Subject: copper port module for SFP slots

We build switches and routers with SFP slots. Many customers want to run ordinary patch cords from them, so we need a hot-plug transceiver with an RJ45 jack: 1000BASE-T over 100 m of twisted pair. Plan for 200,000 a year. It is a middle-priced product: cost counts, but so does a port that never drops out.

The slot follows SFF-8432. The cage is 14 x 8.95 mm inside, and neighbouring cages sit at 14.25 mm pitch. The module reaches 47.5 mm in from the cage's stop. Its card edge is 9.2 x 1.0 mm, 2.25 mm above the underside, ending 3.2 mm inside the rear. The underside is open 11.9 mm wide over the last 10.4 mm. The latch post is at most 2.65 x 2.6 x 0.65 mm, with its holding face 45 mm from the rear.

The jack follows IEC 60603-7: 11.9 x 6.8 mm, 8.4 mm high at the plug's latch, catch 2.4 mm behind the face, eight contacts at 1.02 mm pitch, each pressing with at least 0.98 N.

Outside the cage there is room for 25 mm of length and 15 mm of height with the module latched. Keep it under 30 g.

It must hold against a 90 N pull, yet go in with 18 N and come out with 12.5 N at most. A technician releases it with one finger, under 10 N and without tools, and then needs something to pull on. It mustn't come loose by accident while a cord is plugged in.

The host gives 3.3 V and 2 W, in air from 0 to 70 °C. The cable side must stand 1,500 V to the housing, and the housing must make electrical contact with the cage's roof and both sides.

Our works assembles electronics, presses sheet, moulds plastics, machines, and casts zinc and aluminium. Plating, wire forms, extrusions, cut sheet, fasteners and semiconductors come from regular suppliers.

The designer's answer:

**A jack that doesn't fit its slot**

I measure y into the host from the cage's stop, and z up from the lowest face of the module. The body's underside is at z 2.25.

The jack needs 8.4 mm of height at the plug's latch and the cage has 8.95. That leaves 0.55 mm for roof, floor, contacts and clearance, so the jack has to stand in front of the cage in a taller nose. A bought jack with built-in magnetics would save work, but these are usually about 16 mm wide and the cages sit at 14.25. The nose has to be the jack's own wall. At 13.8 mm wide it leaves 0.45 mm to its neighbour.

The height adds up simply: 4.35 mm under the plug for the contacts and the latch mechanism, 8.4 for the plug, and about 0.6 for the lip that its latch catches behind. That makes 13.35.

One board, 52.4 mm long, runs from the contacts' tails to the card edge. Hand-wound ring cores on a small second board would be the other way, but they bring winding labour and link pins. Surface-mount magnetics behind the jack, which aren't drawn here, go through the same reflow as the PHY.

The shell carries hinge lugs, latch seats and the plug's catch. Folded sheet would need separate pieces for most of these. Aluminium casting gives them, but I'd count on 1 mm walls: 13.55 − 2 leaves 11.55 mm inside, and an 11.2 mm board plus two 0.3 mm spring legs doesn't fit. Hot-chamber zinc lets the side walls run from 0.8 mm at the floor to 0.6 at the seam. It is heavy, but 30 g allows it. Both halves are plated with copper and nickel for good contact.

**Holding 90 N, letting go with a finger**

The post must stand 0.65 mm proud and then vanish. A sliding wedge under the nose could do it, but it gives nothing to pull on and needs its own lock against release with a cord in. I choose a hinged bail round the jack's mouth, working a rocker under the nose.

The rocker turns on two 1.4 mm stubs at y −8.5. The post's holding face is 11 mm behind them and the bail's pin 11.2 mm in front, so the motion passes through almost one to one. The bail's barrel has a flat 0.75 mm from the pin's axis; its round is at 1.6 mm. Swinging the bail 90 degrees brings the round onto the rocker's tab and lifts the post about 0.85 mm, 0.2 more than it needs.

The pivot is at z 1.3 and the post reaches down only to 1.6, so a pull on the module turns the post outwards, further into the cage's tongue. At 90 N the worst section is the 5.2 x 0.85 mm tail. Bending gives 90 × 0.75 / 0.626 = 108 MPa and tension adds 20, so 128 MPa against about 220 at yield. Each stub takes 45 N at 0.625 mm from its root: 45 × 0.625 / 0.269 = 104 MPa.

A 0.25 mm leaf of 301 stainless steel presses on the rocker with about 2 N and keeps the post out. A zinc plate closes the nose's underside, keeps the stubs in their seats and clamps the leaf.

Two pips in the bail's arms click behind nibs on the nose, each arm springing 0.1 mm aside. Taken as a beam 7.7 mm long and 0.95 thick, an arm sees 3 × 85,000 × 0.95 × 0.1 / (2 × 7.7²) = 204 MPa. That is close to yield, and widths off by 0.05 mm over pips and nibs can make it 306. The detent needs a smaller bite and closer widths, or its own spring.

**Eight springs under a plug**

A straight contact from the mouth to the plug's stop would have only about 8 mm to flex in. I fold it into a hairpin, anchored behind the stop, running forward under the plug and back up to the blades. Blanked on edge from 0.45 mm phosphor bronze, it can taper from 0.65 mm near the elbow to 0.36 without any bending. A trough in the nose's floor slopes at 5 degrees and sinks the elbows to about z 4.3, just under the plug's floor at 4.35.

The tails alternate between two rows 1.25 mm apart. In one row the 0.75 mm holes would leave 0.27 mm of laminate; staggered, they leave 0.86.

An insert of PA6 V0 guides the contacts in slots and stops the plug. A cap of the same material holds their tips down. This plastic shouldn't see the reflow oven, so the tails are soldered after it.

**Closing the shell, bonding it, cooling it**

One M1.6 screw from below goes through base and board into the cover's boss, with about 3 mm of thread. Two tongues hook the cover's front under the nose's roof, so no second screw is needed there. Six tapered ribs wedge against the base's walls to bond the long seams.

One 0.3 mm stainless spring under the cover carries all four contact fingers, two on top and one at each side. The top ones stand 0.64 mm proud against a gap of 0.4. The side ones measure 14.7 mm across when free, for a 14 mm cage. The side windows are open at the top, so these proud fingers drop in with the cover.

The PHY's heat goes up through a 6 mm square pad of filled silicone, squeezed from 1.0 to 0.8 mm, into a pedestal on the cover. At 3 W/mK that is 0.0008 / (3 × 0.000036) = 7.4 K/W, or 13 K at the chip's maximum of 1.8 W. Polyimide tape rated at 6 kV wraps the cable-side parts where the shell is near.

Chips, magnetics, tape, screw and a knurled 1.2 x 12 mm hinge pin are bought. At 200,000 a year the zinc pieces are cast, the springs and contacts come off progressive dies, and the plastics are moulded.

**From the underside in, then through the mouth**

Leaf, rocker and plate go into the base from below, and four cast pegs are staked over the plate while the jack is still empty enough for an anvil. The board is reflowed. The contacts are heat staked in the insert and soldered to the board, then tape and cap go on. This unit slides in through the mouth until two barbs snap into the nose's floor. The cover, with spring and pad fitted, hooks in and takes its screw. The bail goes between the lugs and the pin is pressed in last.

**Against the brief**

- Slot and jack sizes: met. The body is at most 13.76 x 8.55 mm in the 14 x 8.95 cage. The jack is 11.9 x 6.8 mm, 8.4 at the latch; the card edge is 9.2 x 1.0.
- Outside the cage: met, 21.5 mm long and 13.35 high against 25 and 15. Pitch: met, 13.8 mm wide at 14.25.
- Mass: met, about 22 g against 30.
- 90 N pull: not shown yet. The 128 MPa in the rocker's tail leaves out the sharp corner at the post and zinc's lower yield at 70 °C; both must be worked out before release.
- Insertion and extraction: to be tested. I estimate that the fingers press with about 4.6 N a side, so some 18 N in all over four faces at a friction of 0.3 costs 5.5 N before the host's connector.
- Release under 10 N: to be tested; I expect about 5 N at the drawn bite, to be reworked with the detent. The open bail is the handle.
- No release with a cord in: to be tested. The bail's pads meet the plug after about 15 degrees, when some 0.3 mm of the post still stands.
- Contact force: to be tested. I estimate 1.0 to 2.6 N over the range of plugs, so the low end isn't safely above 0.98: the contacts need more preload, worked out with tolerances and relaxation.
- 2 W, 0 to 70 °C and gigabit traffic over 100 m: to be tested in a host. 1,500 V: to be tested. Hot-plugging: not shown; the card's pads and supply circuit aren't in the model yet.
- Contact with the cage: met at nominal size. Under a roof 0.15 mm higher the top fingers still touch, but by only 0.09 mm, so they must stand higher or be formed closer than that.
- Cost: not costed.

Three more weak spots stay open. A plug forced onto the floor makes the contact's notch yield at its skin, so the notch must be reshaped. A board under 1.0 mm lets the seam close before the screw clamps it; the cover's boss must suit the thinnest board. And a hard sideways pinch on the open bail, from about 14 N, starts to bend its arms, which need a stronger metal.

design.py (build123d, millimetres) builds the pieces and their assembly, and ends with product, the parts list, where each made piece names the folder of its shop programs. Its other words: bodies: what moves as one, the first standing still; joins: how the copies of a body hold; joints: a tree, each at 0 in the pose drawn; holds_by: the pair that keeps a setting, or hand, or load; flexible: thin and springy; stops: copies that meet at the end of a range; followers: pushed along until they touch; springs: their two ends; order: each copy with the way it comes from, and how far; show: about six seconds of the product at work; stands: false if it is held, hung or bolted down; mounted: what a wall, door or bench holds; set: formed after fitting; part_of: the larger machine; in_place: wound, tied or threaded where it sits; yearly: how many are made in a year; spec: the ratings, loads, sizes and flows of such a product; turn: leaves its place by turning; tools: tool points with their payload.

FILE: design.py
"""Copper RJ45 SFP transceiver, 1000BASE-T. The origin lies under the SFP hard stop, and +y goes into the host."""
from math import cos, radians, sin, sqrt, tan

from build123d import *


GAP, FIT, PLAY = 0.05, 0.1, 0.15  # at seams; round mouldings; at running fits
DRAFT, CORE_DRAFT = 0.5, 1  # on the outside and in the jack; in the tray

# Shell: SFP module to SFF-8432
FRONT, FACE, REAR, HEIGHT = -21.5, -18, 47.5, 13.35
BELLY, BODY_H = 2.25, 8.55
NOSE_W, BODY_W, WAIST = 13.8, 13.6, (11.6, 14)  # widths at z = 0, before draft
NOSE_BACK, NOSE_CORNER, NOSE_FLAT, NOSE_LEAN = -3.1, -4.5, 6.8, 0.3
TOP_LEAD, BELLY_LEAD = (4, 1.4), (4.5, 1.25)  # rear chamfers: length, depth
EDGE_R, CHIN_R = 0.25, 0.4
OPEN_Y = REAR - 10.4  # SFP: open underneath from here on, 11.9 wide or more
WALL, FLOOR, TRAY_W, INSIDE_R, LEDGE_X, GUIDE_Y = 0.8, 2.95, 12.2, 0.3, 5.15, 33

# Cover
SEAM, COVER_Y, HEEL_Z = 9.9, (-0.3, 46.9), 8.5
WINDOW_Y, SIDE_WINDOW_Z, TOP_WINDOW_W, SLANT = (3.7, 10.2), (5.3, 7.4), 2.4, 0.9
LABEL_W, LABEL_Y, LABEL_DEPTH = 11.1, (11.3, 41), 0.2
TONGUE_X, TONGUE_Y, RIB_T, PEDESTAL_W = (4.1, 5.7), (-1, 1.2), 0.65, 6.6
KEY_Y, KEY_Z, BULKHEAD_T, BULKHEAD_DRAFT = (1.6, 2.05), 9.3, 1, 2  # keys and bulkhead tie the base together over its windows
CRUSH_X, CRUSH_Y, CRUSH_R = 5.75, (18, 24.5, 31), (0.3, 0.38)  # tapered ribs that bond the seams

# Jack: RJ45 to IEC 60603-7
JACK_W, JACK_H, JACK_Z = 11.9, 6.8, 4.35
LATCH_SLOT, LATCH_NECK, LATCH_ROOF, LATCH_LEAD = 6.3, 4.06, JACK_Z + 8.4, (1.5, 0.25)
CATCH_Y, LATCH_WINDOW_Y = FACE + 2.4, -12.2
PLUG_STOP, APRON_Y = CATCH_Y + 6.1, -13.6
TROUGH_Z, TROUGH_SLOPE, KEEL_X, KEEL_T = 2, 5, 4.5, 0.5  # the insert's keel sinks the contacts' elbows under the plug
COMB_T, COMB_Z, JACK_BACK, INSERT_BACK, STOP_Z = 1.3, 6.2, -5.6, -5.1, 3.6
BARB_X, BARB_L, BARB_H, BARB_ROOM = (3.1, 4.3), 0.8, 0.45, 0.2
GROOVE_W, STAKE_Y, RIB_H = 0.55, (-6.9, -6.25), 0.5  # the ribs are staked over the heels

# Contacts: hairpins that taper away from the elbow, level under the plug's body and steep under its blades
CONTACT_PITCH, CONTACT_T, CONTACT_SLOPE = 1.02, 0.45, 28
CONTACT_Y, KNEE = (-17.25, -9.1), (-12.4, 4.7)  # elbow and tip; where the ramp begins
BEAM, ROOT, ELBOW, TAPER_Y, HEEL_Y = 0.36, 0.65, 0.75, -12, -7.6
TAIL_Y, TAIL_Z = (-7.2, -5.95), 5.9  # two rows
TAILS = [((3.5 - i) * CONTACT_PITCH, TAIL_Y[i % 2]) for i in range(8)]  # contacts 1 to 8

# Bail
HINGE_Y, HINGE_Z, SWING = -19.7, 1.6, 90
BAIL_W, SILL_Z, ARM_NECK, ARM_R = 13.8, (2.8, 3.9), (1, 11.4), 0.5
GRIP_X, GRIP_L, GRIP_T = 3.5, 2, 1.35  # finger pads
BARREL_R, WEB_W, BLOCK_X, BLOCK_CHAMFER, ARCH_X, ARCH_R = 1.6, 2.2, 3.45, 0.9, 6.45, 1.7
EYE_X, LUG_X, LUG_Z = 4.85, 5.75, 2.7
CAM_FLAT, CAM_SLOPE, TAB_W = 0.75, 15, 3  # the flat's distance from the pin, and its lean; the rocker's tab under it
PIN_D, PIN_L, PIN_HOLE, PIN_DEPTH, KNURL_D, KNURL_L = 1.2, 12, 1.25, 12.8, 1.3, 1.2
PIP_Y, PIP_Z, PIP_R, PIP_H, PIP_BITE = -18.65, (11.3, 11.9), 0.5, 0.25, 0.1  # detent: each arm springs aside by the bite

# Latch under the nose
PIVOT_Y, PIVOT_Z, STUB_D, STUB_X = -8.5, 1.3, 1.4, (2.05, 3.7)
ROCKER_W, ROCKER_Z, CRANK_Y, TAIL_T, TAIL_LEAD = 5.2, (1.15, 1.7), (-3, -2), 0.85, 0.4
POST_Y, POST_W, POST_L, POST_H, POST_LAND, POST_TIP = REAR - 45, 2.6, 2.6, 0.65, 1.4, 0.6  # SFP latch post
PLATE_T, ROOF_T, POCKET_X, POCKET_Y = 0.6, 0.6, 6.05, (FACE + WALL, -10.2)
PEG_X, PEG_Y, PEG_D = 4.3, (-14.5, -6), 1.4
PEG_HEAD, PEG_SINK, PEG_PROUD = 2.1, 0.3, 0.4  # as staked, and the stock that fills hole and countersink
LEAF_T, LEAF_W, EAR_W, EAR_L = 0.25, 3.8, 11.4, 2.8
LEAF_BENDS = [(3.3, -TROUGH_SLOPE, 1), (7.9, 15, 1), (0.4, 0, 0)]  # root, blade, toe
LEAF_PRELOAD = 3  # degrees further than it sits, about 2 N on the rocker

# EMI spring: in an SFP cage of 14 x 8.95 the fingers press the roof and each wall with 4 to 5 N
FINGER_T, FINGER_W, FINGER_X = 0.3, 1.9, 2.45
BAND_Y, BAND_L, SLOT_W, SLOT_L = 10.3, 5.5, 0.4, 1.7  # slots lengthen the top fingers
ROOT_SLOPE = 8  # the top fingers climb from their roots, to flex clear of the magnetics
TOP_FINGER = [(0.1, ROOT_SLOPE, 1.2), (2.5, 30, 1.2), (0.32, -68, 3.2), (0.4, 0, 0)]  # root, knee, arch, tip
SIDE_FINGER = [(0.1, 35, 1.2), (0.45, -58, 4), (0.7, 0, 0)]  # root, arch, tip
BAND_BENDS = [(3.95, -88.5, 1.8), (2.45, 0, 0)]  # from the middle; the splayed legs press on the base's walls
STUD_X, STUD_Y, STUD_D, STUD_L, STUD_HEAD = 2.6, 14.1, 1.4, 0.9, (2.1, 0.25)  # as cast, and the staked head

# Board: SFP card edge 9.2 x 1.0, 2.25 over the underside, 3.2 inside the rear
BOARD_Z, BOARD_T, CARD_W, CARD_Y, CARD_BEVEL = BELLY + 2.25, 1, 9.2, REAR - 3.2, 0.3
BOARD_W, BOARD_Y, BOARD_NOSE_W, TAIL_HOLE = 11.2, PLUG_STOP + COMB_T + FIT, 9.6, 0.75
PHY_AT, PHY_W, PHY_H, MAGNETICS_Y = (1.2, 19.5), 6, 0.9, 2.8
PAD_W, PAD_R, PAD_STOCK, PAD_FITTED = 6, 0.5, 1, 0.8  # thermal pad
TAPE_T, TAPE_W, TAPE_X = 0.065, 15, 0.6  # 1500 V between the cable side and the shell
TAPE_BENDS = [(2.1, -35, 0.2), (0.55, 35, 0.2), (2, 90, 0.2), (2.2, 55, 0.2), (2.25, -55, 0.2), (1.1, 0, 0)]
SCREW_Y, SCREW_Z, SCREW_CLEAR, BOSS_D, TAP_DEPTH, DRILL_DEPTH = 34.7, 3.65, 1.8, 3.2, 3.7, 4.2
SCREW_D, SCREW_PITCH, SCREW_L, SCREW_HEAD, SCREW_HEAD_H = 1.6, 0.35, 5, 3.2, 1.3  # ISO 7045

TOP = BELLY + BODY_H
BOARD_TOP = BOARD_Z + BOARD_T
CHANNEL_X = ROCKER_W / 2 + PLAY
LUG_Y = HINGE_Y - (SILL_Z[0] - HINGE_Z)  # the open bail stops against the lugs' front
PIN_X = NOSE_W / 2 - PIN_DEPTH + GAP
PIP_X = JACK_W / 2 - PIP_H + PIP_R
ROCKER_END = POST_Y + POST_L + TAIL_LEAD
ROOT_Y = BAND_Y + SLOT_L
RELIEF_Z = SEAM + (ROOT_Y - WINDOW_Y[1]) * tan(radians(ROOT_SLOPE))
CHEEK_X = (TAILS[0][0] + GROOVE_W / 2, BOARD_NOSE_W / 2 + PLAY, JACK_W / 2 - FIT)
SLOPE = tan(radians(DRAFT))
PEGS = [(s * PEG_X, y) for y in PEG_Y for s in (-1, 1)]
ON_FLOOR = (Align.CENTER, Align.CENTER, Align.MIN)
HANGING = (Align.CENTER, Align.CENTER, Align.MAX)


def both(half):
    """An outline from its right half."""
    return half + [(-x, y) for x, y in reversed(half)]


def sides(x0, x1):
    """A span in x, and its mirror image."""
    return [(x0, x1), (-x1, -x0)]


def block(x, y, z, mode=Mode.ADD):
    """A box over three spans."""
    with Locations((x[0], y[0], z[0])):
        Box(x[1] - x[0], y[1] - y[0], z[1] - z[0], align=Align.MIN, mode=mode)


def across(outline, x, mode=Mode.ADD):
    """A side view, extruded over a span in x."""
    with BuildSketch(Plane.YZ.offset(x[0])) as view:
        Polygon(*outline, align=None)
    extrude(view.sketch, x[1] - x[0], dir=(1, 0, 0), mode=mode)


def upright(outline, z, mode=Mode.ADD):
    """A plan view, extruded over a span in z."""
    with BuildSketch(Plane.XY.offset(z[0])) as view:
        Polygon(*outline, align=None)
    extrude(view.sketch, z[1] - z[0], dir=(0, 0, 1), mode=mode)


def strip(thickness, start, runs):
    """The edge view of a bent strip; each run is a straight length, then a bend's angle and inside radius."""
    heading = 0
    with BuildSketch() as view:
        with BuildLine():
            for length, angle, radius in runs:
                line = PolarLine(start, length, heading)
                start = (JernArc(line @ 1, line % 1, radius + thickness / 2, angle) if angle else line) @ 1
                heading += angle
        trace(line_width=thickness)
    return view.sketch


def jack_floor(y):
    """Height of the nose's drafted floor."""
    return FLOOR + (y - FACE) * SLOPE


def trough(y):
    """Height of the sloping trough in that floor."""
    return TROUGH_Z + (y - FACE) * tan(radians(TROUGH_SLOPE))


def groove_floor(y):
    return trough(y) + KEEL_T


def pocket_roof(y):
    """Under the trough, and level behind the rear pegs."""
    return trough(min(y, PEG_Y[1])) - ROOF_T


def over(floor, ys, z):
    """The side view of what lies between a sloping face and a level."""
    return [*[(y, floor(y)) for y in ys], (ys[-1], z), (ys[0], z)]


def cover_side(gap=0):
    """The cover's side view, down to its seam with the base: key, tab over the window, heel."""
    (y0, y1), (w0, w1), tab_z = COVER_Y, WINDOW_Y, SIDE_WINDOW_Z[1]
    return [(y0 - gap, TOP + GAP), (y0 - gap, KEY_Z), (KEY_Y[0], KEY_Z), (KEY_Y[1], SEAM), (w0 - SLANT - gap, SEAM), (w0 - gap, tab_z),
            (w1 + gap, tab_z), (w1 + SLANT + gap, SEAM), (REAR - TOP_LEAD[0], SEAM), (y1 + gap, HEEL_Z - gap), (y1 + gap, TOP + GAP)]


def plate_outline(gap=0):
    """The latch plate's plan, without its slot."""
    x, y, tail, corner = POCKET_X - GAP + gap, POCKET_Y[0] + GAP - gap, CHANNEL_X - GAP + gap, NOSE_CORNER - WALL / 2
    return both([(x, y), (x, corner), (tail, corner + x - tail), (tail, gap)])


def board_outline():
    shoulder, neck = (BOARD_W - BOARD_NOSE_W) / 2, (BOARD_W - CARD_W) / 2
    return both([(BOARD_NOSE_W / 2, BOARD_Y), (BOARD_NOSE_W / 2, JACK_BACK), (BOARD_W / 2, JACK_BACK + shoulder), (BOARD_W / 2, OPEN_Y),
                 (CARD_W / 2, OPEN_Y + neck), (CARD_W / 2, CARD_Y - CARD_BEVEL), (CARD_W / 2 - CARD_BEVEL, CARD_Y)])


def contact_outline(tail_y):
    """A contact's side view, as corners with their radii, in two runs: from the heel round the outside to the tip, and back inside."""
    (front, tip), (knee_y, knee_z), lean = CONTACT_Y, KNEE, radians(CONTACT_SLOPE)
    notch, end, tail = front + ELBOW, TAIL_Y[1] + BEAM / 2, (tail_y - BEAM / 2, tail_y + BEAM / 2)
    leg, slit, tip_z = groove_floor(HEEL_Y), groove_floor(notch) + ROOT, knee_z + (tip - knee_y) * tan(lean)
    outside = [(end, groove_floor(end), 0), (HEEL_Y, leg, 1), (TAPER_Y, leg, 2), (notch, groove_floor(notch), 1), (front, groove_floor(front), 0.3),
               (front, slit + BEAM + ROOT, 0.5), (knee_y, knee_z, 1.1), (tip, tip_z, 0.1)]
    inside = [(tip, tip_z - BEAM / cos(lean), 0.1), (knee_y + BEAM * tan(lean / 2), knee_z - BEAM, 1.5), (notch, slit + BEAM, 0.17), (notch, slit, 0.17),
              (TAPER_Y, leg + BEAM, 2), (tail[0], groove_floor(tail[0]) + BEAM, 0.15), (tail[0], TAIL_Z, 0.1), (tail[1], TAIL_Z, 0.1)]
    if tail[1] < end:
        inside.append((tail[1], groove_floor(tail[1]) + BEAM, 0.15))
    return outside, inside + [(end, groove_floor(end) + BEAM, 0)]


def shell():
    """The outside that base and cover share."""
    flat, side = NOSE_FLAT / 2, NOSE_W / 2
    with BuildPart() as body:
        upright(both([(side, FRONT), (side, WAIST[0]), (BODY_W / 2, WAIST[1]), (BODY_W / 2, REAR)]), (0, HEIGHT))
        draft(body.faces().filter_by(Axis.Z, reverse=True), Plane.XY, DRAFT)
        with BuildSketch(Plane.YZ) as view:
            Polygon((LUG_Y, 0), (0, 0), (0, BELLY), (REAR - BELLY_LEAD[0], BELLY), (REAR, BELLY + BELLY_LEAD[1]),
                    (REAR, TOP - TOP_LEAD[1]), (REAR - TOP_LEAD[0], TOP), (NOSE_BACK, TOP), (NOSE_BACK - NOSE_LEAN, HEIGHT),
                    (FACE, HEIGHT), (FACE, LUG_Z), (LUG_Y, LUG_Z), align=None)
            fillet(view.vertices().sort_by_distance((LUG_Y, LUG_Z))[0], LUG_Z - HINGE_Z)
        extrude(amount=NOSE_W, both=True, mode=Mode.INTERSECT)
        # The nose's rear corners are cut off, above and below the body; between the lower cuts stands the hard stop
        for s in (-1, 1):
            with BuildSketch(Plane.XY.offset(TOP)):
                Polygon((s * side, NOSE_CORNER), (s * flat, NOSE_BACK), (s * flat, 0), (s * side, 0), align=None)
            extrude(amount=BODY_H, dir=(0, -NOSE_LEAN, HEIGHT - TOP), mode=Mode.SUBTRACT)
            upright([(s * side, NOSE_CORNER), (s * flat, NOSE_CORNER + side - flat), (s * flat, WALL), (s * side, WALL)], (0, BELLY), Mode.SUBTRACT)
        long_edges = body.edges().filter_by(lambda e: abs(e.center().X) > TRAY_W / 2 and abs((e % 0).Y) > 0.99)
        fillet(long_edges.filter_by_position(Axis.Z, TOP - GAP, HEIGHT + GAP), EDGE_R)
        fillet(long_edges.group_by(Axis.Z)[0], CHIN_R)
    return body.part


def jack_core():
    """The room inside the nose: plug, latch slot, and the way through to the tray. It has the standard's sizes at the plug's stop."""
    grow = (PLUG_STOP - FACE) * SLOPE
    with BuildPart() as room:
        for width, roof, end in ((JACK_W, JACK_Z + JACK_H + grow, JACK_BACK), (LATCH_SLOT, LATCH_ROOF + grow, JACK_BACK),
                                 (JACK_W, SEAM + FIT + (COVER_Y[0] - FACE) * SLOPE, COVER_Y[0])):
            with BuildSketch(Plane.XZ.offset(-FACE)):
                Polygon(*both([(width / 2 + grow, FLOOR), (width / 2 + grow, roof)]), align=None)
            extrude(amount=FACE - end, taper=DRAFT)
        # Lead-in for the plug's latch
        across([(FACE, JACK_Z), (FACE + LATCH_LEAD[0], JACK_Z), (FACE + LATCH_LEAD[0], LATCH_ROOF), (FACE, LATCH_ROOF + LATCH_LEAD[1])],
               (-LATCH_SLOT / 2, LATCH_SLOT / 2))
        # Trough for the insert's keel, and two ribs that stop its foot
        across(over(trough, (FACE, JACK_BACK), JACK_Z), (-KEEL_X - FIT, KEEL_X + FIT))
        for x in sides(LEDGE_X, NOSE_W / 2):
            block(x, (INSERT_BACK, 0), (0, STOP_Z), Mode.SUBTRACT)
    return room.part


def grooves():
    """The room in which the contacts flex."""
    with BuildPart() as room:
        for x, _ in TAILS:
            across(over(groove_floor, (CONTACT_Y[0] - PLAY, TAIL_Y[1] + BEAM / 2 + GAP), COMB_Z), (x - GROOVE_W / 2, x + GROOVE_W / 2))
    return room.part


def make_base(drilled=True, staked=True):
    nib_x, bulkhead = PIP_X - 2 * PIP_R + PIP_BITE, OPEN_Y - BULKHEAD_T
    ledge = (PHY_AT[1] - PHY_W / 2, PHY_AT[1] + PHY_W / 2)
    nib_y = PIP_Y - sqrt((2 * PIP_R) ** 2 - (PIP_X - nib_x) ** 2)
    with BuildPart() as base:
        add(shell())
        add(jack_core(), mode=Mode.SUBTRACT)
        # T-slot in the roof, whose shoulders catch the plug's latch
        upright(both([(LATCH_NECK / 2, FACE), (LATCH_NECK / 2, CATCH_Y), (LATCH_SLOT / 2, CATCH_Y), (LATCH_SLOT / 2, LATCH_WINDOW_Y)]),
                (TOP, HEIGHT), Mode.SUBTRACT)
        # Tray: open to the cover above, to the fingers at the sides, and to the host's connector at the rear
        across(cover_side(GAP), (-NOSE_W, NOSE_W), Mode.SUBTRACT)
        block((-NOSE_W, NOSE_W), (WINDOW_Y[0] - GAP, WINDOW_Y[1] + GAP), SIDE_WINDOW_Z, Mode.SUBTRACT)
        for y0, y1, z in ((COVER_Y[0] - GAP, OPEN_Y, FLOOR), (OPEN_Y, REAR, 0)):
            with BuildSketch(Plane.XZ.offset(-y0)) as section:
                Polygon(*both([(TRAY_W / 2 - (SEAM - z) * tan(radians(CORE_DRAFT)), z), (TRAY_W / 2, SEAM)]), align=None)
                fillet(section.vertices().group_by(Axis.Y)[0], INSIDE_R)
            extrude(amount=y0 - y1, mode=Mode.SUBTRACT)
        # Bulkhead, ledges with a lead-in, and screw boss under the board
        block((-TRAY_W / 2, TRAY_W / 2), (bulkhead, OPEN_Y), (BELLY, BOARD_Z - PLAY))
        for x in sides(LEDGE_X, TRAY_W / 2):
            across([(ledge[0] - BOARD_Z + FLOOR, FLOOR), (ledge[1], FLOOR), (ledge[1], BOARD_Z), (ledge[0], BOARD_Z)], x)
        with Locations((0, SCREW_Y, BELLY)):
            Cylinder(SCREW_HEAD / 2 + FIT + RIB_T, BOARD_Z - PLAY - BELLY, align=ON_FLOOR)
            Cylinder(BOSS_D / 2, BOARD_Z - BELLY, align=ON_FLOOR)
        with Locations(Location((0, SCREW_Y, BELLY), (180, 0, 0))):
            CounterBoreHole(SCREW_CLEAR / 2, SCREW_HEAD / 2 + FIT, SCREW_Z - BELLY)
        # Two guides centre the card edge; the cover's bulkhead bears on their rear ends
        for x in sides(BOARD_W / 2 + GAP, TRAY_W / 2):
            across([(GUIDE_Y, FLOOR), (bulkhead + (SEAM - FLOOR) * tan(radians(BULKHEAD_DRAFT)), FLOOR), (bulkhead, SEAM), (GUIDE_Y + PLAY, SEAM)], x)
        # Two lugs carry the bail's pin, each with a round eye on its inner side
        block((-LUG_X, LUG_X), (FRONT, FACE), (0, LUG_Z), Mode.SUBTRACT)
        for x in sides(EYE_X, LUG_X):
            with BuildSketch(Plane.YZ.offset(x[0])) as eye:
                Polygon((FACE, 0), (FACE, LUG_Z), (LUG_Y, LUG_Z), (LUG_Y, 0), align=None)
                fillet(eye.vertices().group_by(Axis.X)[0], LUG_Z - HINGE_Z)
            extrude(amount=x[1] - x[0])
        if drilled:
            with Locations(Plane((NOSE_W / 2, HINGE_Y, HINGE_Z), z_dir=(-1, 0, 0))):
                Cylinder(PIN_HOLE / 2, PIN_DEPTH, align=ON_FLOOR, mode=Mode.SUBTRACT)
        # Two nibs over the jack, behind whose heads the bail's pips snap
        for s in (-1, 1):
            shank = s * (nib_x + PIP_R - 2 * PIP_BITE)
            upright([(s * (nib_x - 2 * PIP_R), FACE), (s * (nib_x - PIP_R), nib_y), (shank, nib_y), (shank, FACE)], PIP_Z)
            with Locations((s * nib_x, nib_y, PIP_Z[0])):
                Cylinder(PIP_R, PIP_Z[1] - PIP_Z[0], align=ON_FLOOR)
        # Pockets for plate, spring and rocker, with a window for its tail and the seats of its stubs
        upright(plate_outline(GAP), (0, PLATE_T), Mode.SUBTRACT)
        with BuildPart(mode=Mode.SUBTRACT) as pocket:
            across(over(pocket_roof, POCKET_Y, 0), (-POCKET_X, POCKET_X))
            across(over(pocket_roof, (FACE, PEG_Y[1], 0), 0), (-CHANNEL_X, CHANNEL_X))
            fillet(pocket.edges().filter_by(lambda e: e.bounding_box().min.Z > PLATE_T and abs(e.center().X) > GAP), INSIDE_R)
        block((-CHANNEL_X, CHANNEL_X), (CRANK_Y[0] - 2 * GAP, ROCKER_END + PLAY), (0, BOARD_Z), Mode.SUBTRACT)
        with BuildSketch(Plane.YZ), Locations((PIVOT_Y, 0)):
            SlotCenterToCenter(2 * PIVOT_Z, STUB_D + PLAY, rotation=90)
        extrude(amount=STUB_X[1] + PLAY, both=True, mode=Mode.SUBTRACT)
        # Two windows for the insert's barbs
        for x in sides(BARB_X[0] - FIT, BARB_X[1] + FIT):
            block(x, (POCKET_Y[0], POCKET_Y[0] + BARB_ROOM + BARB_L + FIT), (0, FLOOR), Mode.SUBTRACT)
        # Four pegs, staked into the latch plate over an anvil in the empty jack
        for x, y in PEGS:
            with Locations((x, y)):
                Cylinder(PEG_D / 2 + (GAP if staked else 0), pocket_roof(y) + PLAY, align=ON_FLOOR)
                if staked:
                    Cone(PEG_HEAD / 2, PEG_D / 2 + GAP, PEG_SINK, align=ON_FLOOR)
                else:
                    Cylinder(PEG_D / 2, PEG_PROUD, align=HANGING)
    return base.part

def make_cover(tapped=True, staked=True):
    inside, core_d = TRAY_W / 2 - PLAY, SCREW_D - SCREW_PITCH
    with BuildPart() as cover:
        add(shell())
        across(cover_side(), (-NOSE_W, NOSE_W), Mode.INTERSECT)
        block((-TRAY_W / 2, TRAY_W / 2), (COVER_Y[0], WAIST[1]), (0, SEAM), Mode.SUBTRACT)
        # Label recess, and windows for the top fingers
        with BuildSketch(Plane.XY.offset(TOP)), Locations((0, sum(LABEL_Y) / 2)):
            RectangleRounded(LABEL_W, LABEL_Y[1] - LABEL_Y[0], 2 * EDGE_R)
        extrude(amount=-LABEL_DEPTH, mode=Mode.SUBTRACT)
        for x in sides(FINGER_X - TOP_WINDOW_W / 2, FINGER_X + TOP_WINDOW_W / 2):
            block(x, WINDOW_Y, (SEAM, TOP), Mode.SUBTRACT)
            across([(WINDOW_Y[1], SEAM), (ROOT_Y, SEAM), (WINDOW_Y[1], RELIEF_Z)], x, Mode.SUBTRACT)  # relief over the finger's root
        # Pedestal that takes the PHY's heat
        with BuildSketch(Plane.XY.offset(SEAM)), Locations(PHY_AT):
            RectangleRounded(PEDESTAL_W, PEDESTAL_W, PAD_R)
        extrude(amount=BOARD_TOP + PHY_H + PAD_FITTED - SEAM, taper=3)
        fillet(cover.edges(Select.LAST).group_by(Axis.Z)[-1].filter_by_position(Axis.X, -LEDGE_X, LEDGE_X)
               .filter_by_position(Axis.Y, PHY_AT[1] - PHY_W, PHY_AT[1] + PHY_W), INSIDE_R)
        # Tongues that hook under the nose's roof with play, and ribs that lap the seams and wedge against the walls
        for x in sides(*TONGUE_X):
            block(x, TONGUE_Y, (SEAM - RIB_T, SEAM))
        for x in sides(inside - RIB_T, inside):
            block(x, (BAND_Y + BAND_L + INSIDE_R, GUIDE_Y - PLAY), (SEAM - WALL, SEAM))
        with Locations(*[(s * CRUSH_X, y, SEAM) for y in CRUSH_Y for s in (-1, 1)]):
            Cone(*CRUSH_R, WALL, align=HANGING)
        # Bulkhead, the EMI spring's studs, and the screw boss
        with BuildSketch(Plane.XY.offset(SEAM)), Locations((0, OPEN_Y - BULKHEAD_T / 2)):
            Rectangle(2 * (TRAY_W / 2 - GAP), BULKHEAD_T)
        extrude(amount=BOARD_TOP + PLAY - SEAM, taper=BULKHEAD_DRAFT)
        with Locations(*[(s * STUD_X, STUD_Y, SEAM) for s in (-1, 1)]):
            Cylinder(STUD_D / 2 + (GAP if staked else 0), FINGER_T if staked else STUD_L, align=HANGING)
            if staked:
                with Locations((0, 0, -FINGER_T)):
                    Cylinder(STUD_HEAD[0] / 2, STUD_HEAD[1], align=HANGING)
        with Locations((0, SCREW_Y, BOARD_TOP)):
            Cone(BOSS_D / 2, BOSS_D / 2 + PLAY, SEAM - BOARD_TOP, align=ON_FLOOR)
            Cone(core_d / 2, core_d / 2 - PLAY, TAP_DEPTH, align=ON_FLOOR, mode=Mode.SUBTRACT)
            if tapped:
                Cylinder(core_d / 2, DRILL_DEPTH, align=ON_FLOOR, mode=Mode.SUBTRACT)
                Cylinder(SCREW_D / 2, TAP_DEPTH, align=ON_FLOOR, mode=Mode.SUBTRACT)
    return cover.part


def make_bail():
    """About its pin."""
    front, back, top = FRONT - HINGE_Y, FACE - PLAY - HINGE_Y, HEIGHT - HINGE_Z
    sill, neck, barrel = [z - HINGE_Z for z in SILL_Z], (front + ARM_NECK[0], ARM_NECK[1] - HINGE_Z), EYE_X - PLAY
    bore, cam = (PIN_D + PLAY) / 2, TAB_W / 2 + PLAY
    with BuildPart() as bail:
        # Frame: two arms with finger pads, on a sill
        with BuildSketch(Plane.YZ) as arm:
            Polygon((back, sill[0]), (back, top), (front, top), (front, top - GRIP_T), (front + ARM_NECK[0] / 2, top - GRIP_T),
                    neck, (front, sill[1]), (front, sill[0]), align=None)
            fillet(arm.vertices().sort_by_distance(neck)[0], CHIN_R)
        extrude(amount=BAIL_W / 2, both=True)
        with BuildSketch(Plane.XZ), Locations((0, sill[1])):
            RectangleRounded(JACK_W, HEIGHT, ARM_R, align=(Align.CENTER, Align.MIN))
        extrude(amount=BAIL_W, both=True, mode=Mode.SUBTRACT)
        for x in sides(GRIP_X, BAIL_W / 2):
            block(x, (front, front + GRIP_L), (top - GRIP_T, top))
        # A pip inside each arm clicks the bail shut; about 5 N on the pads frees it
        with Locations(*[(s * PIP_X, PIP_Y - HINGE_Y, PIP_Z[0] - HINGE_Z) for s in (-1, 1)]):
            Cylinder(PIP_R, PIP_Z[1] - PIP_Z[0], align=ON_FLOOR)
        # A barrel between the base's eyes, with a chamfered block at each end
        with BuildSketch(Plane.YZ):
            Circle(BARREL_R)
            Rectangle(WEB_W, sill[0], align=(Align.CENTER, Align.MIN))
        extrude(amount=barrel, both=True)
        for x in sides(BLOCK_X, barrel):
            with BuildSketch(Plane.YZ.offset(x[0])) as end:
                Polygon((0, -BARREL_R), (0, sill[0]), (front, sill[0]), (front, -BARREL_R), align=None)
                chamfer(end.vertices().group_by(Axis.X)[0], BLOCK_CHAMFER)
            extrude(amount=x[1] - x[0])
        # Cam: the rocker's tab lies under this flat; the barrel's round pushes the tab down
        with Locations(Rot(CAM_SLOPE, 0, 0) * Pos(0, 0, -CAM_FLAT - BARREL_R)):
            Box(2 * cam, 2 * BARREL_R, BARREL_R, align=ON_FLOOR, mode=Mode.SUBTRACT)
        # The pin's bore, open through the flat
        Cylinder(bore, 2 * barrel, rotation=(0, 90, 0), mode=Mode.SUBTRACT)
        block((-cam, cam), (-bore, bore), (-BARREL_R, 0), Mode.SUBTRACT)
        # The arms arch over the base's lugs
        for s in (-1, 1):
            with BuildSketch(Plane.YZ.offset(s * ARCH_X)):
                Circle(ARCH_R)
            extrude(amount=s * BAIL_W, mode=Mode.SUBTRACT)
    return bail.part


def make_hinge_pin():
    """The knurl at its upper end bites into the right lug."""
    with BuildPart() as pin:
        Cylinder(PIN_D / 2, PIN_L, align=ON_FLOOR)
        with Locations((0, 0, PIN_L)):
            Cylinder(KNURL_D / 2, KNURL_L, align=HANGING)
        chamfer(pin.edges().group_by(Axis.Z)[0], PIN_D / 10)
    return pin.part


def make_latch_rocker():
    """About its stubs. Its crank rests on the latch plate; the cam's lift of 0.9 draws the post 0.85 up, clear of the cage's tongue."""
    lean, step, point = radians(CAM_SLOPE), BELLY - PLATE_T, POST_Y + POST_L
    under_pin, ramp = HINGE_Z - CAM_FLAT / cos(lean), POST_H / (POST_L - POST_LAND)
    with BuildPart() as rocker:
        across([(FRONT, 0), (POCKET_Y[0], 0), (POCKET_Y[1], PLATE_T + PLAY), (CRANK_Y[1], PLATE_T), (CRANK_Y[1] + step, BELLY), (ROCKER_END, BELLY),
                (ROCKER_END, BELLY + TAIL_T), (CRANK_Y[0] + step, BELLY + TAIL_T), (CRANK_Y[0], ROCKER_Z[1]),
                (HINGE_Y + (ROCKER_Z[0] - under_pin) / tan(lean), ROCKER_Z[0]), (FRONT, under_pin + (FRONT - HINGE_Y) * tan(lean))],
               (-ROCKER_W / 2, ROCKER_W / 2))
        for x in sides(TAB_W / 2, ROCKER_W):
            block(x, (FRONT, POCKET_Y[0]), (0, BELLY), Mode.SUBTRACT)
        with Locations(*[(sum(x) / 2, PIVOT_Y, PIVOT_Z) for x in sides(*STUB_X)]):
            Cylinder(STUB_D / 2, STUB_X[1] - STUB_X[0], rotation=(0, 90, 0))
        # Latch post: square to the front, pointed to the rear; its ramp runs on across the tail's edge
        upright(both([(POST_W / 2, POST_Y), (POST_W / 2, POST_Y + POST_TIP / 2), (POST_TIP / 2, point)]), (BELLY - POST_H, BELLY))
        across([(POST_Y + POST_LAND, BELLY - POST_H), (ROCKER_END, BELLY - POST_H), (ROCKER_END, BELLY + TAIL_LEAD * ramp)],
               (-ROCKER_W, ROCKER_W), Mode.SUBTRACT)
    return Part([Pos(0, -PIVOT_Y, -PIVOT_Z) * rocker.part.solid()])


def make_latch_plate():
    ears = (PEG_Y[0] - EAR_L, PEG_Y[0] + EAR_L)
    with BuildPart() as plate:
        upright(plate_outline(), (0, PLATE_T))
        block((-CHANNEL_X, CHANNEL_X), (FACE, PIVOT_Y), (0, PLATE_T), Mode.SUBTRACT)
        # Two bosses clamp the spring's ears against the pocket's sloping roof
        with Locations(*PEGS[:2]):
            Cylinder(EAR_L / 2, BELLY, align=ON_FLOOR)
        across(over(lambda y: pocket_roof(y) - LEAF_T, ears, BELLY), (-POCKET_X, POCKET_X), Mode.SUBTRACT)
        with Locations(*[Location((x, y, 0), (180, 0, 0)) for x, y in PEGS]):
            CounterSinkHole(PEG_D / 2 + GAP, PEG_HEAD / 2, counter_sink_angle=90)
    return plate.part


def make_latch_spring():
    """About the middle between its holes, top at z = 0."""
    with BuildPart() as leaf:
        with BuildSketch(Plane.YZ):
            add(strip(LEAF_T, (-EAR_L / 2, -LEAF_T / 2), LEAF_BENDS))
        extrude(amount=LEAF_W / 2, both=True)
        with BuildSketch():
            Rectangle(EAR_W, EAR_L)
            with GridLocations(2 * PEG_X, 0, 2, 1):
                Circle(PEG_D / 2 + GAP, mode=Mode.SUBTRACT)
        extrude(amount=-LEAF_T)
    return leaf.part


def make_emi_spring():
    """About the middle of its legs' front edges, top at z = 0."""
    (flat, angle, radius), (leg, _, _) = BAND_BENDS
    down, out = Vector(cos(radians(angle)), 0, sin(radians(angle))), Vector(-sin(radians(angle)), 0, cos(radians(angle)))
    side_root = Vector(flat, 0, -FINGER_T - radius) + out * (radius + FINGER_T / 2) + down * (leg - FINGER_W / 2)
    with BuildPart() as spring:
        with BuildSketch(Plane.XZ):
            add(strip(FINGER_T, (0, -FINGER_T / 2), BAND_BENDS))
        extrude(amount=-BAND_L)
        block((0, FINGER_X + FINGER_W / 2 + SLOT_W), (0, SLOT_L), (-FINGER_T, 0), Mode.SUBTRACT)
        # An arched finger in each window: two on top, one at each side
        for runs, root, rise in ((TOP_FINGER, (FINGER_X, SLOT_L, -FINGER_T / 2), Vector(0, 0, 1)), (SIDE_FINGER, side_root, out)):
            with BuildSketch(Plane(root, x_dir=(0, -1, 0), z_dir=Vector(0, -1, 0).cross(rise))):
                add(strip(FINGER_T, (0, 0), runs))
            extrude(amount=FINGER_W / 2, both=True)
        with Locations((STUD_X, STUD_Y - BAND_Y, 0)):
            Hole(STUD_D / 2 + GAP, WALL)
        mirror(about=Plane.YZ)
    return spring.part


def make_jack_insert(staked=True):
    (cheek, wing, half), ends, comb = CHEEK_X, (FACE + FIT, INSERT_BACK), PLUG_STOP + COMB_T
    back, barb = JACK_BACK - GAP, POCKET_Y[0] + BARB_ROOM
    with BuildPart() as insert:
        across(over(jack_floor, ends, JACK_Z), (-half, half))
        across(over(trough, ends, JACK_Z), (-KEEL_X, KEEL_X))
        for x in sides(half - PLAY, half):
            block(x, (ends[0], APRON_Y), (0, JACK_Z), Mode.SUBTRACT)
        # Two barbs snap into the nose's floor, and two shelves carry the board
        for x in sides(*BARB_X):
            across([(barb, trough(barb)), (barb, trough(barb) - BARB_H), (barb + BARB_L, trough(barb + BARB_L))], x)
        for x in sides(cheek + GROOVE_W, half):
            block(x, (comb, INSERT_BACK), (JACK_Z, BOARD_Z))
        # Two cheeks stop the plug and bear on the step in the nose's roof; the comb lies between them
        with BuildSketch(Plane.XY.offset(JACK_Z)):
            Polygon((cheek, PLUG_STOP), (half, PLUG_STOP), (half, back), (wing, back), (wing, comb), (cheek, comb), align=None)
        extrude(amount=JACK_H - PLAY, taper=DRAFT)
        mirror(about=Plane.YZ)
        block((-cheek, cheek), (PLUG_STOP, comb), (JACK_Z, COMB_Z))
        # Each groove lets its contact flex; between the rows of tails the ribs are melted down over the heels
        if not staked:
            block((-cheek - GROOVE_W, cheek + GROOVE_W), STAKE_Y, (JACK_Z, JACK_Z + RIB_H))
        add(grooves(), mode=Mode.SUBTRACT)
        if staked:
            across(over(lambda y: groove_floor(y) + BEAM, STAKE_Y, JACK_Z), (-cheek, cheek))
    return insert.part


def make_contact_cap():
    """Glued on the comb, between the cheeks; it holds the contacts' tips at one height and closes the jack's back."""
    (cheek, wing, _), back, comb, roof = CHEEK_X, JACK_BACK - GAP, PLUG_STOP + COMB_T + FIT, JACK_Z + JACK_H - PLAY
    with BuildPart() as cap:
        upright(both([(cheek - FIT, PLUG_STOP), (cheek - FIT, comb), (wing - FIT, comb), (wing - FIT, back)]), (COMB_Z, roof))
        # Room for the nose of the plug's latch
        block((-LATCH_SLOT / 2, LATCH_SLOT / 2), (PLUG_STOP, back - WALL), (COMB_Z + WALL, roof), Mode.SUBTRACT)
        for x in sides(LATCH_SLOT / 2, cheek):
            block(x, (PLUG_STOP, comb), (COMB_Z + WALL, roof), Mode.SUBTRACT)
        draft(cap.faces().filter_by(Axis.Z, reverse=True), Plane.XY.offset(COMB_Z), DRAFT)
    return cap.part


def make_contact(tail_y):
    """Drawn free; the cap presses its tip 0.2 down. A blade presses its ramp with 1 to 2.6 N, and the rest then lies under the plug's body."""
    outside, inside = contact_outline(tail_y)
    with BuildPart() as contact:
        with BuildSketch(Plane.YZ) as view:
            Polygon(*[(y, z) for y, z, _ in outside + inside], align=None)
            for y, z, radius in outside[1:] + inside[:-1]:
                fillet(view.vertices().sort_by_distance((y, z))[0], radius)
        extrude(amount=CONTACT_T / 2, both=True)
    return contact.part


def make_board():
    with BuildPart() as board:
        upright(board_outline(), (0, BOARD_T))
        for z, s in ((0, 1), (BOARD_T, -1)):
            across([(CARD_Y - CARD_BEVEL, z), (CARD_Y, z), (CARD_Y, z + s * CARD_BEVEL)], (-CARD_W, CARD_W), Mode.SUBTRACT)
        with Locations((0, SCREW_Y)):
            Hole(SCREW_CLEAR / 2)
        with Locations(*TAILS):
            Hole(TAIL_HOLE / 2)
    return board.part


def make_insulator():
    """Tape, wrapped from the board's underside over the cable-side resistors, round the edge and the leads, onto the magnetics."""
    with BuildPart() as tape:
        with BuildSketch(Plane.XZ):
            add(strip(TAPE_T, (0, -TAPE_T / 2), TAPE_BENDS))
        extrude(amount=TAPE_W / 2, both=True)
    return tape.part


def make_phy_chip():
    with BuildPart() as chip:
        Box(PHY_W, PHY_W, PHY_H, align=ON_FLOOR)
    return chip.part


def make_thermal_pad():
    """As cut; the cover squeezes it to its fitted height."""
    with BuildPart() as pad:
        with BuildSketch():
            RectangleRounded(PAD_W, PAD_W, PAD_R)
        extrude(amount=PAD_STOCK)
    return pad.part


def make_screw():
    with BuildPart() as screw:
        Cylinder(SCREW_HEAD / 2, SCREW_HEAD_H, align=ON_FLOOR)
        fillet(screw.edges().group_by(Axis.Z)[-1], SCREW_HEAD_H / 2)
        with Locations((0, 0, SCREW_HEAD_H)), PolarLocations(0, 2, angular_range=180):
            Box(SCREW_D, SCREW_D / 4, SCREW_HEAD_H, mode=Mode.SUBTRACT)
        Cylinder(SCREW_D / 2, SCREW_L, align=HANGING)
        chamfer(screw.edges().group_by(Axis.Z)[0], 0.6 * SCREW_PITCH)
    return screw.part


if __name__ == "__main__":
    contact, offset_contact = map(make_contact, TAIL_Y)
    assembly = Compound(children=[
        Location() * make_base(),  # Base-1
        Location() * make_cover(),  # Cover-1
        Location((0, BAND_Y, SEAM)) * make_emi_spring(),  # EMI spring-1
        Location((0, HINGE_Y, HINGE_Z)) * make_bail(),  # Bail-1
        Location((PIN_X, HINGE_Y, HINGE_Z), (0, 90, 0)) * make_hinge_pin(),  # Hinge pin-1
        Location((0, PIVOT_Y, PIVOT_Z)) * make_latch_rocker(),  # Latch rocker-1
        Location() * make_latch_plate(),  # Latch plate-1
        Location((0, PEG_Y[0], pocket_roof(PEG_Y[0])), (TROUGH_SLOPE, 0, 0)) * make_latch_spring(),  # Latch spring-1
        Location() * make_jack_insert(),  # Jack insert-1
        Location() * make_contact_cap(),  # Contact cap-1
        *[Location((x, 0, 0)) * contact for x, _ in TAILS[::2]],  # Contact
        *[Location((x, 0, 0)) * offset_contact for x, _ in TAILS[1::2]],  # Offset contact
        Location((0, 0, BOARD_Z)) * make_board(),  # Board-1
        Location((TAPE_X, MAGNETICS_Y, BOARD_Z)) * make_insulator(),  # Insulator-1
        Location((*PHY_AT, BOARD_TOP)) * make_phy_chip(),  # PHY chip-1
        Location((*PHY_AT, BOARD_TOP + PHY_H)) * make_thermal_pad(),  # Thermal pad-1
        Location((0, SCREW_Y, SCREW_Z), (180, 0, 0)) * make_screw(),  # Screw-1
    ])

CONTACTS = [f"{name}-{i + 1}" for name in ("Contact", "Offset contact") for i in range(len(TAILS) // 2)]
LEAF_TIP_Y = PEG_Y[0] - EAR_L / 2 + LEAF_BENDS[0][0] + LEAF_BENDS[1][0]
product = {
    "name": "Copper RJ45 SFP transceiver, 1000BASE-T",
    "yearly": 200000,
    "pieces": {
        "Base": {"folder": "base", "material": "zinc", "finish": "nickel", "set": True},
        "Cover": {"folder": "cover", "material": "zinc", "finish": "nickel", "set": True,
                  "threads": [{"male": False, "d": SCREW_D, "pitch": SCREW_PITCH, "from": [0, SCREW_Y, BOARD_TOP], "to": [0, SCREW_Y, BOARD_TOP + TAP_DEPTH]}]},
        "EMI spring": {"folder": "emi_spring", "material": "stainless spring steel 301", "finish": "stainless steel", "flexible": True},
        "Bail": {"folder": "bail", "material": "zinc", "finish": "nickel"},
        "Latch rocker": {"folder": "latch_rocker", "material": "zinc", "finish": "nickel"},
        "Latch plate": {"folder": "latch_plate", "material": "zinc", "finish": "nickel"},
        "Latch spring": {"folder": "latch_spring", "material": "stainless spring steel 301", "finish": "stainless steel", "flexible": True},
        "Jack insert": {"folder": "jack_insert", "material": "PA6 V0", "finish": "black plastic", "set": True},
        "Contact cap": {"folder": "contact_cap", "material": "PA6 V0", "finish": "black plastic"},
        "Contact": {"folder": "contact", "material": "phosphor bronze", "finish": "gold", "flexible": True},
        "Offset contact": {"folder": "offset_contact", "material": "phosphor bronze", "finish": "gold", "flexible": True},
        "Board": {"folder": "board", "material": "FR4", "finish": "green"},
        "Thermal pad": {"folder": "thermal_pad", "material": "silicone", "finish": "grey rubber"},
        "PHY chip": {"bought": "1000BASE-T PHY chip, QFN-48 6 x 6, 3.3 V 1.8 W at most", "finish": "black plastic", "grams": 0.1},
        "Insulator": {"bought": "polyimide adhesive tape 15 x 0.065, 6 kV", "finish": "#b5651d plastic", "flexible": True, "grams": 0.02},
        "Hinge pin": {"bought": "knurled hinge pin 1.2 x 12", "material": "stainless steel 304", "finish": "stainless steel"},
        "Screw": {"bought": "ISO7045 M1.6x5", "material": "stainless steel 304", "finish": "stainless steel"},  # pre-coated with thread lock
    },
    "bodies": {"housing": ["Base-1"], "bail": ["Bail-1"], "rocker": ["Latch rocker-1"]},

    "joins": [["Base-1", "Latch plate-1", "stake"], ["PHY chip-1", "Board-1", "solder"], ["Insulator-1", "Board-1", "glue"],
              ["Hinge pin-1", "Base-1", "press"], ["Cover-1", "EMI spring-1", "stake"],
              ["Jack insert-1", "Base-1", "snap"], ["Contact cap-1", "Jack insert-1", "glue"],
              ["Thermal pad-1", "Cover-1", "glue"],  # the pad sticks by its own tack
              *[["Jack insert-1", c, "stake"] for c in CONTACTS], *[[c, "Board-1", "solder"] for c in CONTACTS]],
    "joints": [
        {"name": "bail", "type": "hinge", "on": "housing", "moves": "bail", "at": [0, HINGE_Y, HINGE_Z], "axis": [1, 0, 0], "range": [0, SWING],
         "holds_by": ["Base-1", "Bail-1"]},
        {"name": "latch", "type": "hinge", "on": "housing", "moves": "rocker", "at": [0, PIVOT_Y, PIVOT_Z], "axis": [1, 0, 0], "range": [0, 4.8]},
    ],
    "stops": [*[{"joint": "bail", "at": at, "between": ["Bail-1", "Base-1"]} for at in (0, SWING)],
              {"joint": "latch", "at": 0, "between": ["Latch rocker-1", "Latch plate-1"]}],
    "followers": [{"joint": "latch", "between": ["Latch rocker-1", "Bail-1"], "toward": -1}],
    "springs": [{"copy": "Latch spring-1", "from": ["housing", [0, PEG_Y[0], pocket_roof(PEG_Y[0]) - LEAF_T / 2]],
                 "to": ["rocker", [0, LEAF_TIP_Y, ROCKER_Z[1] + LEAF_T / 2]]}],
    "order": [
        {"put": ["Base-1"]},
        {"put": ["Latch spring-1"], "from": [0, 0, -1], "travel": 6},
        {"put": ["Latch rocker-1"], "from": [0, 0, -1], "travel": 6},
        {"put": ["Latch plate-1"], "from": [0, 0, -1], "travel": 6},
        {"group": "reflowed", "steps": [{"put": ["Board-1"]}, {"put": ["PHY chip-1"], "from": [0, 0, 1], "travel": 5}]},
        {"group": "electronics", "steps": [
            {"put": ["Jack insert-1"]},
            {"put": CONTACTS, "from": [0, 0, 1], "travel": 10},
            {"put": ["@reflowed"], "from": [0, 0, 1], "travel": 10},
            {"put": ["Insulator-1"], "in_place": "wound"},
            {"put": ["Contact cap-1"], "from": [0, 0, 1], "travel": 8}]},
        {"put": ["@electronics"], "from": [0, -1, 0], "travel": 68},
        {"group": "lid", "steps": [
            {"put": ["Cover-1"]},
            {"put": ["EMI spring-1"], "from": [0, 0, -1], "travel": 8},
            {"put": ["Thermal pad-1"], "from": [0, 0, -1], "travel": 5}]},
        {"put": ["@lid"], "turn": {"at": [0, COVER_Y[0], TOP], "axis": [1, 0, 0], "angle": 20}, "path": [[0, 0.5, 0.2], [0, 0, 10]]},
        {"put": ["Screw-1"], "from": [0, 0, -1], "travel": 10},
        {"put": ["Bail-1"], "path": [[0, 0, 0.8], [0, -8, 0]]},
        {"put": ["Hinge pin-1"], "from": [1, 0, 0], "travel": 15},
    ],
    "show": [{"move": {"bail": SWING}, "seconds": 2.5}, {"move": {"bail": SWING}, "seconds": 1}, {"move": {"bail": 0}, "seconds": 2.5}],
    "stands": False, "mounted": ["Base-1"], "part_of": "network switch",
    "spec": {
        "size": [14.5, 69, 13.35], "grams": 22, "volts": 3.3, "watts": 2,
        "mates": [["Base-1", "SFP module"], ["Base-1", "RJ45 jack"]],
        "swap": {"pull": [0, -1, 0], "grip": "Bail-1", "release": "bail", "tools": False},
        "work": [{"drive": "bail", "by": "finger", "out": "latch", "travel": 4}],
        "loads": [{"on": "Latch rocker-1", "newtons": 90, "way": [0, 1, 0], "at": [0, POST_Y, BELLY - POST_H / 2]},  # SFP retention
                  {"on": "Bail-1", "newtons": 12.5, "way": [0, -1, 0], "at": [0, HINGE_Y, HINGE_Z]}],
    },
}
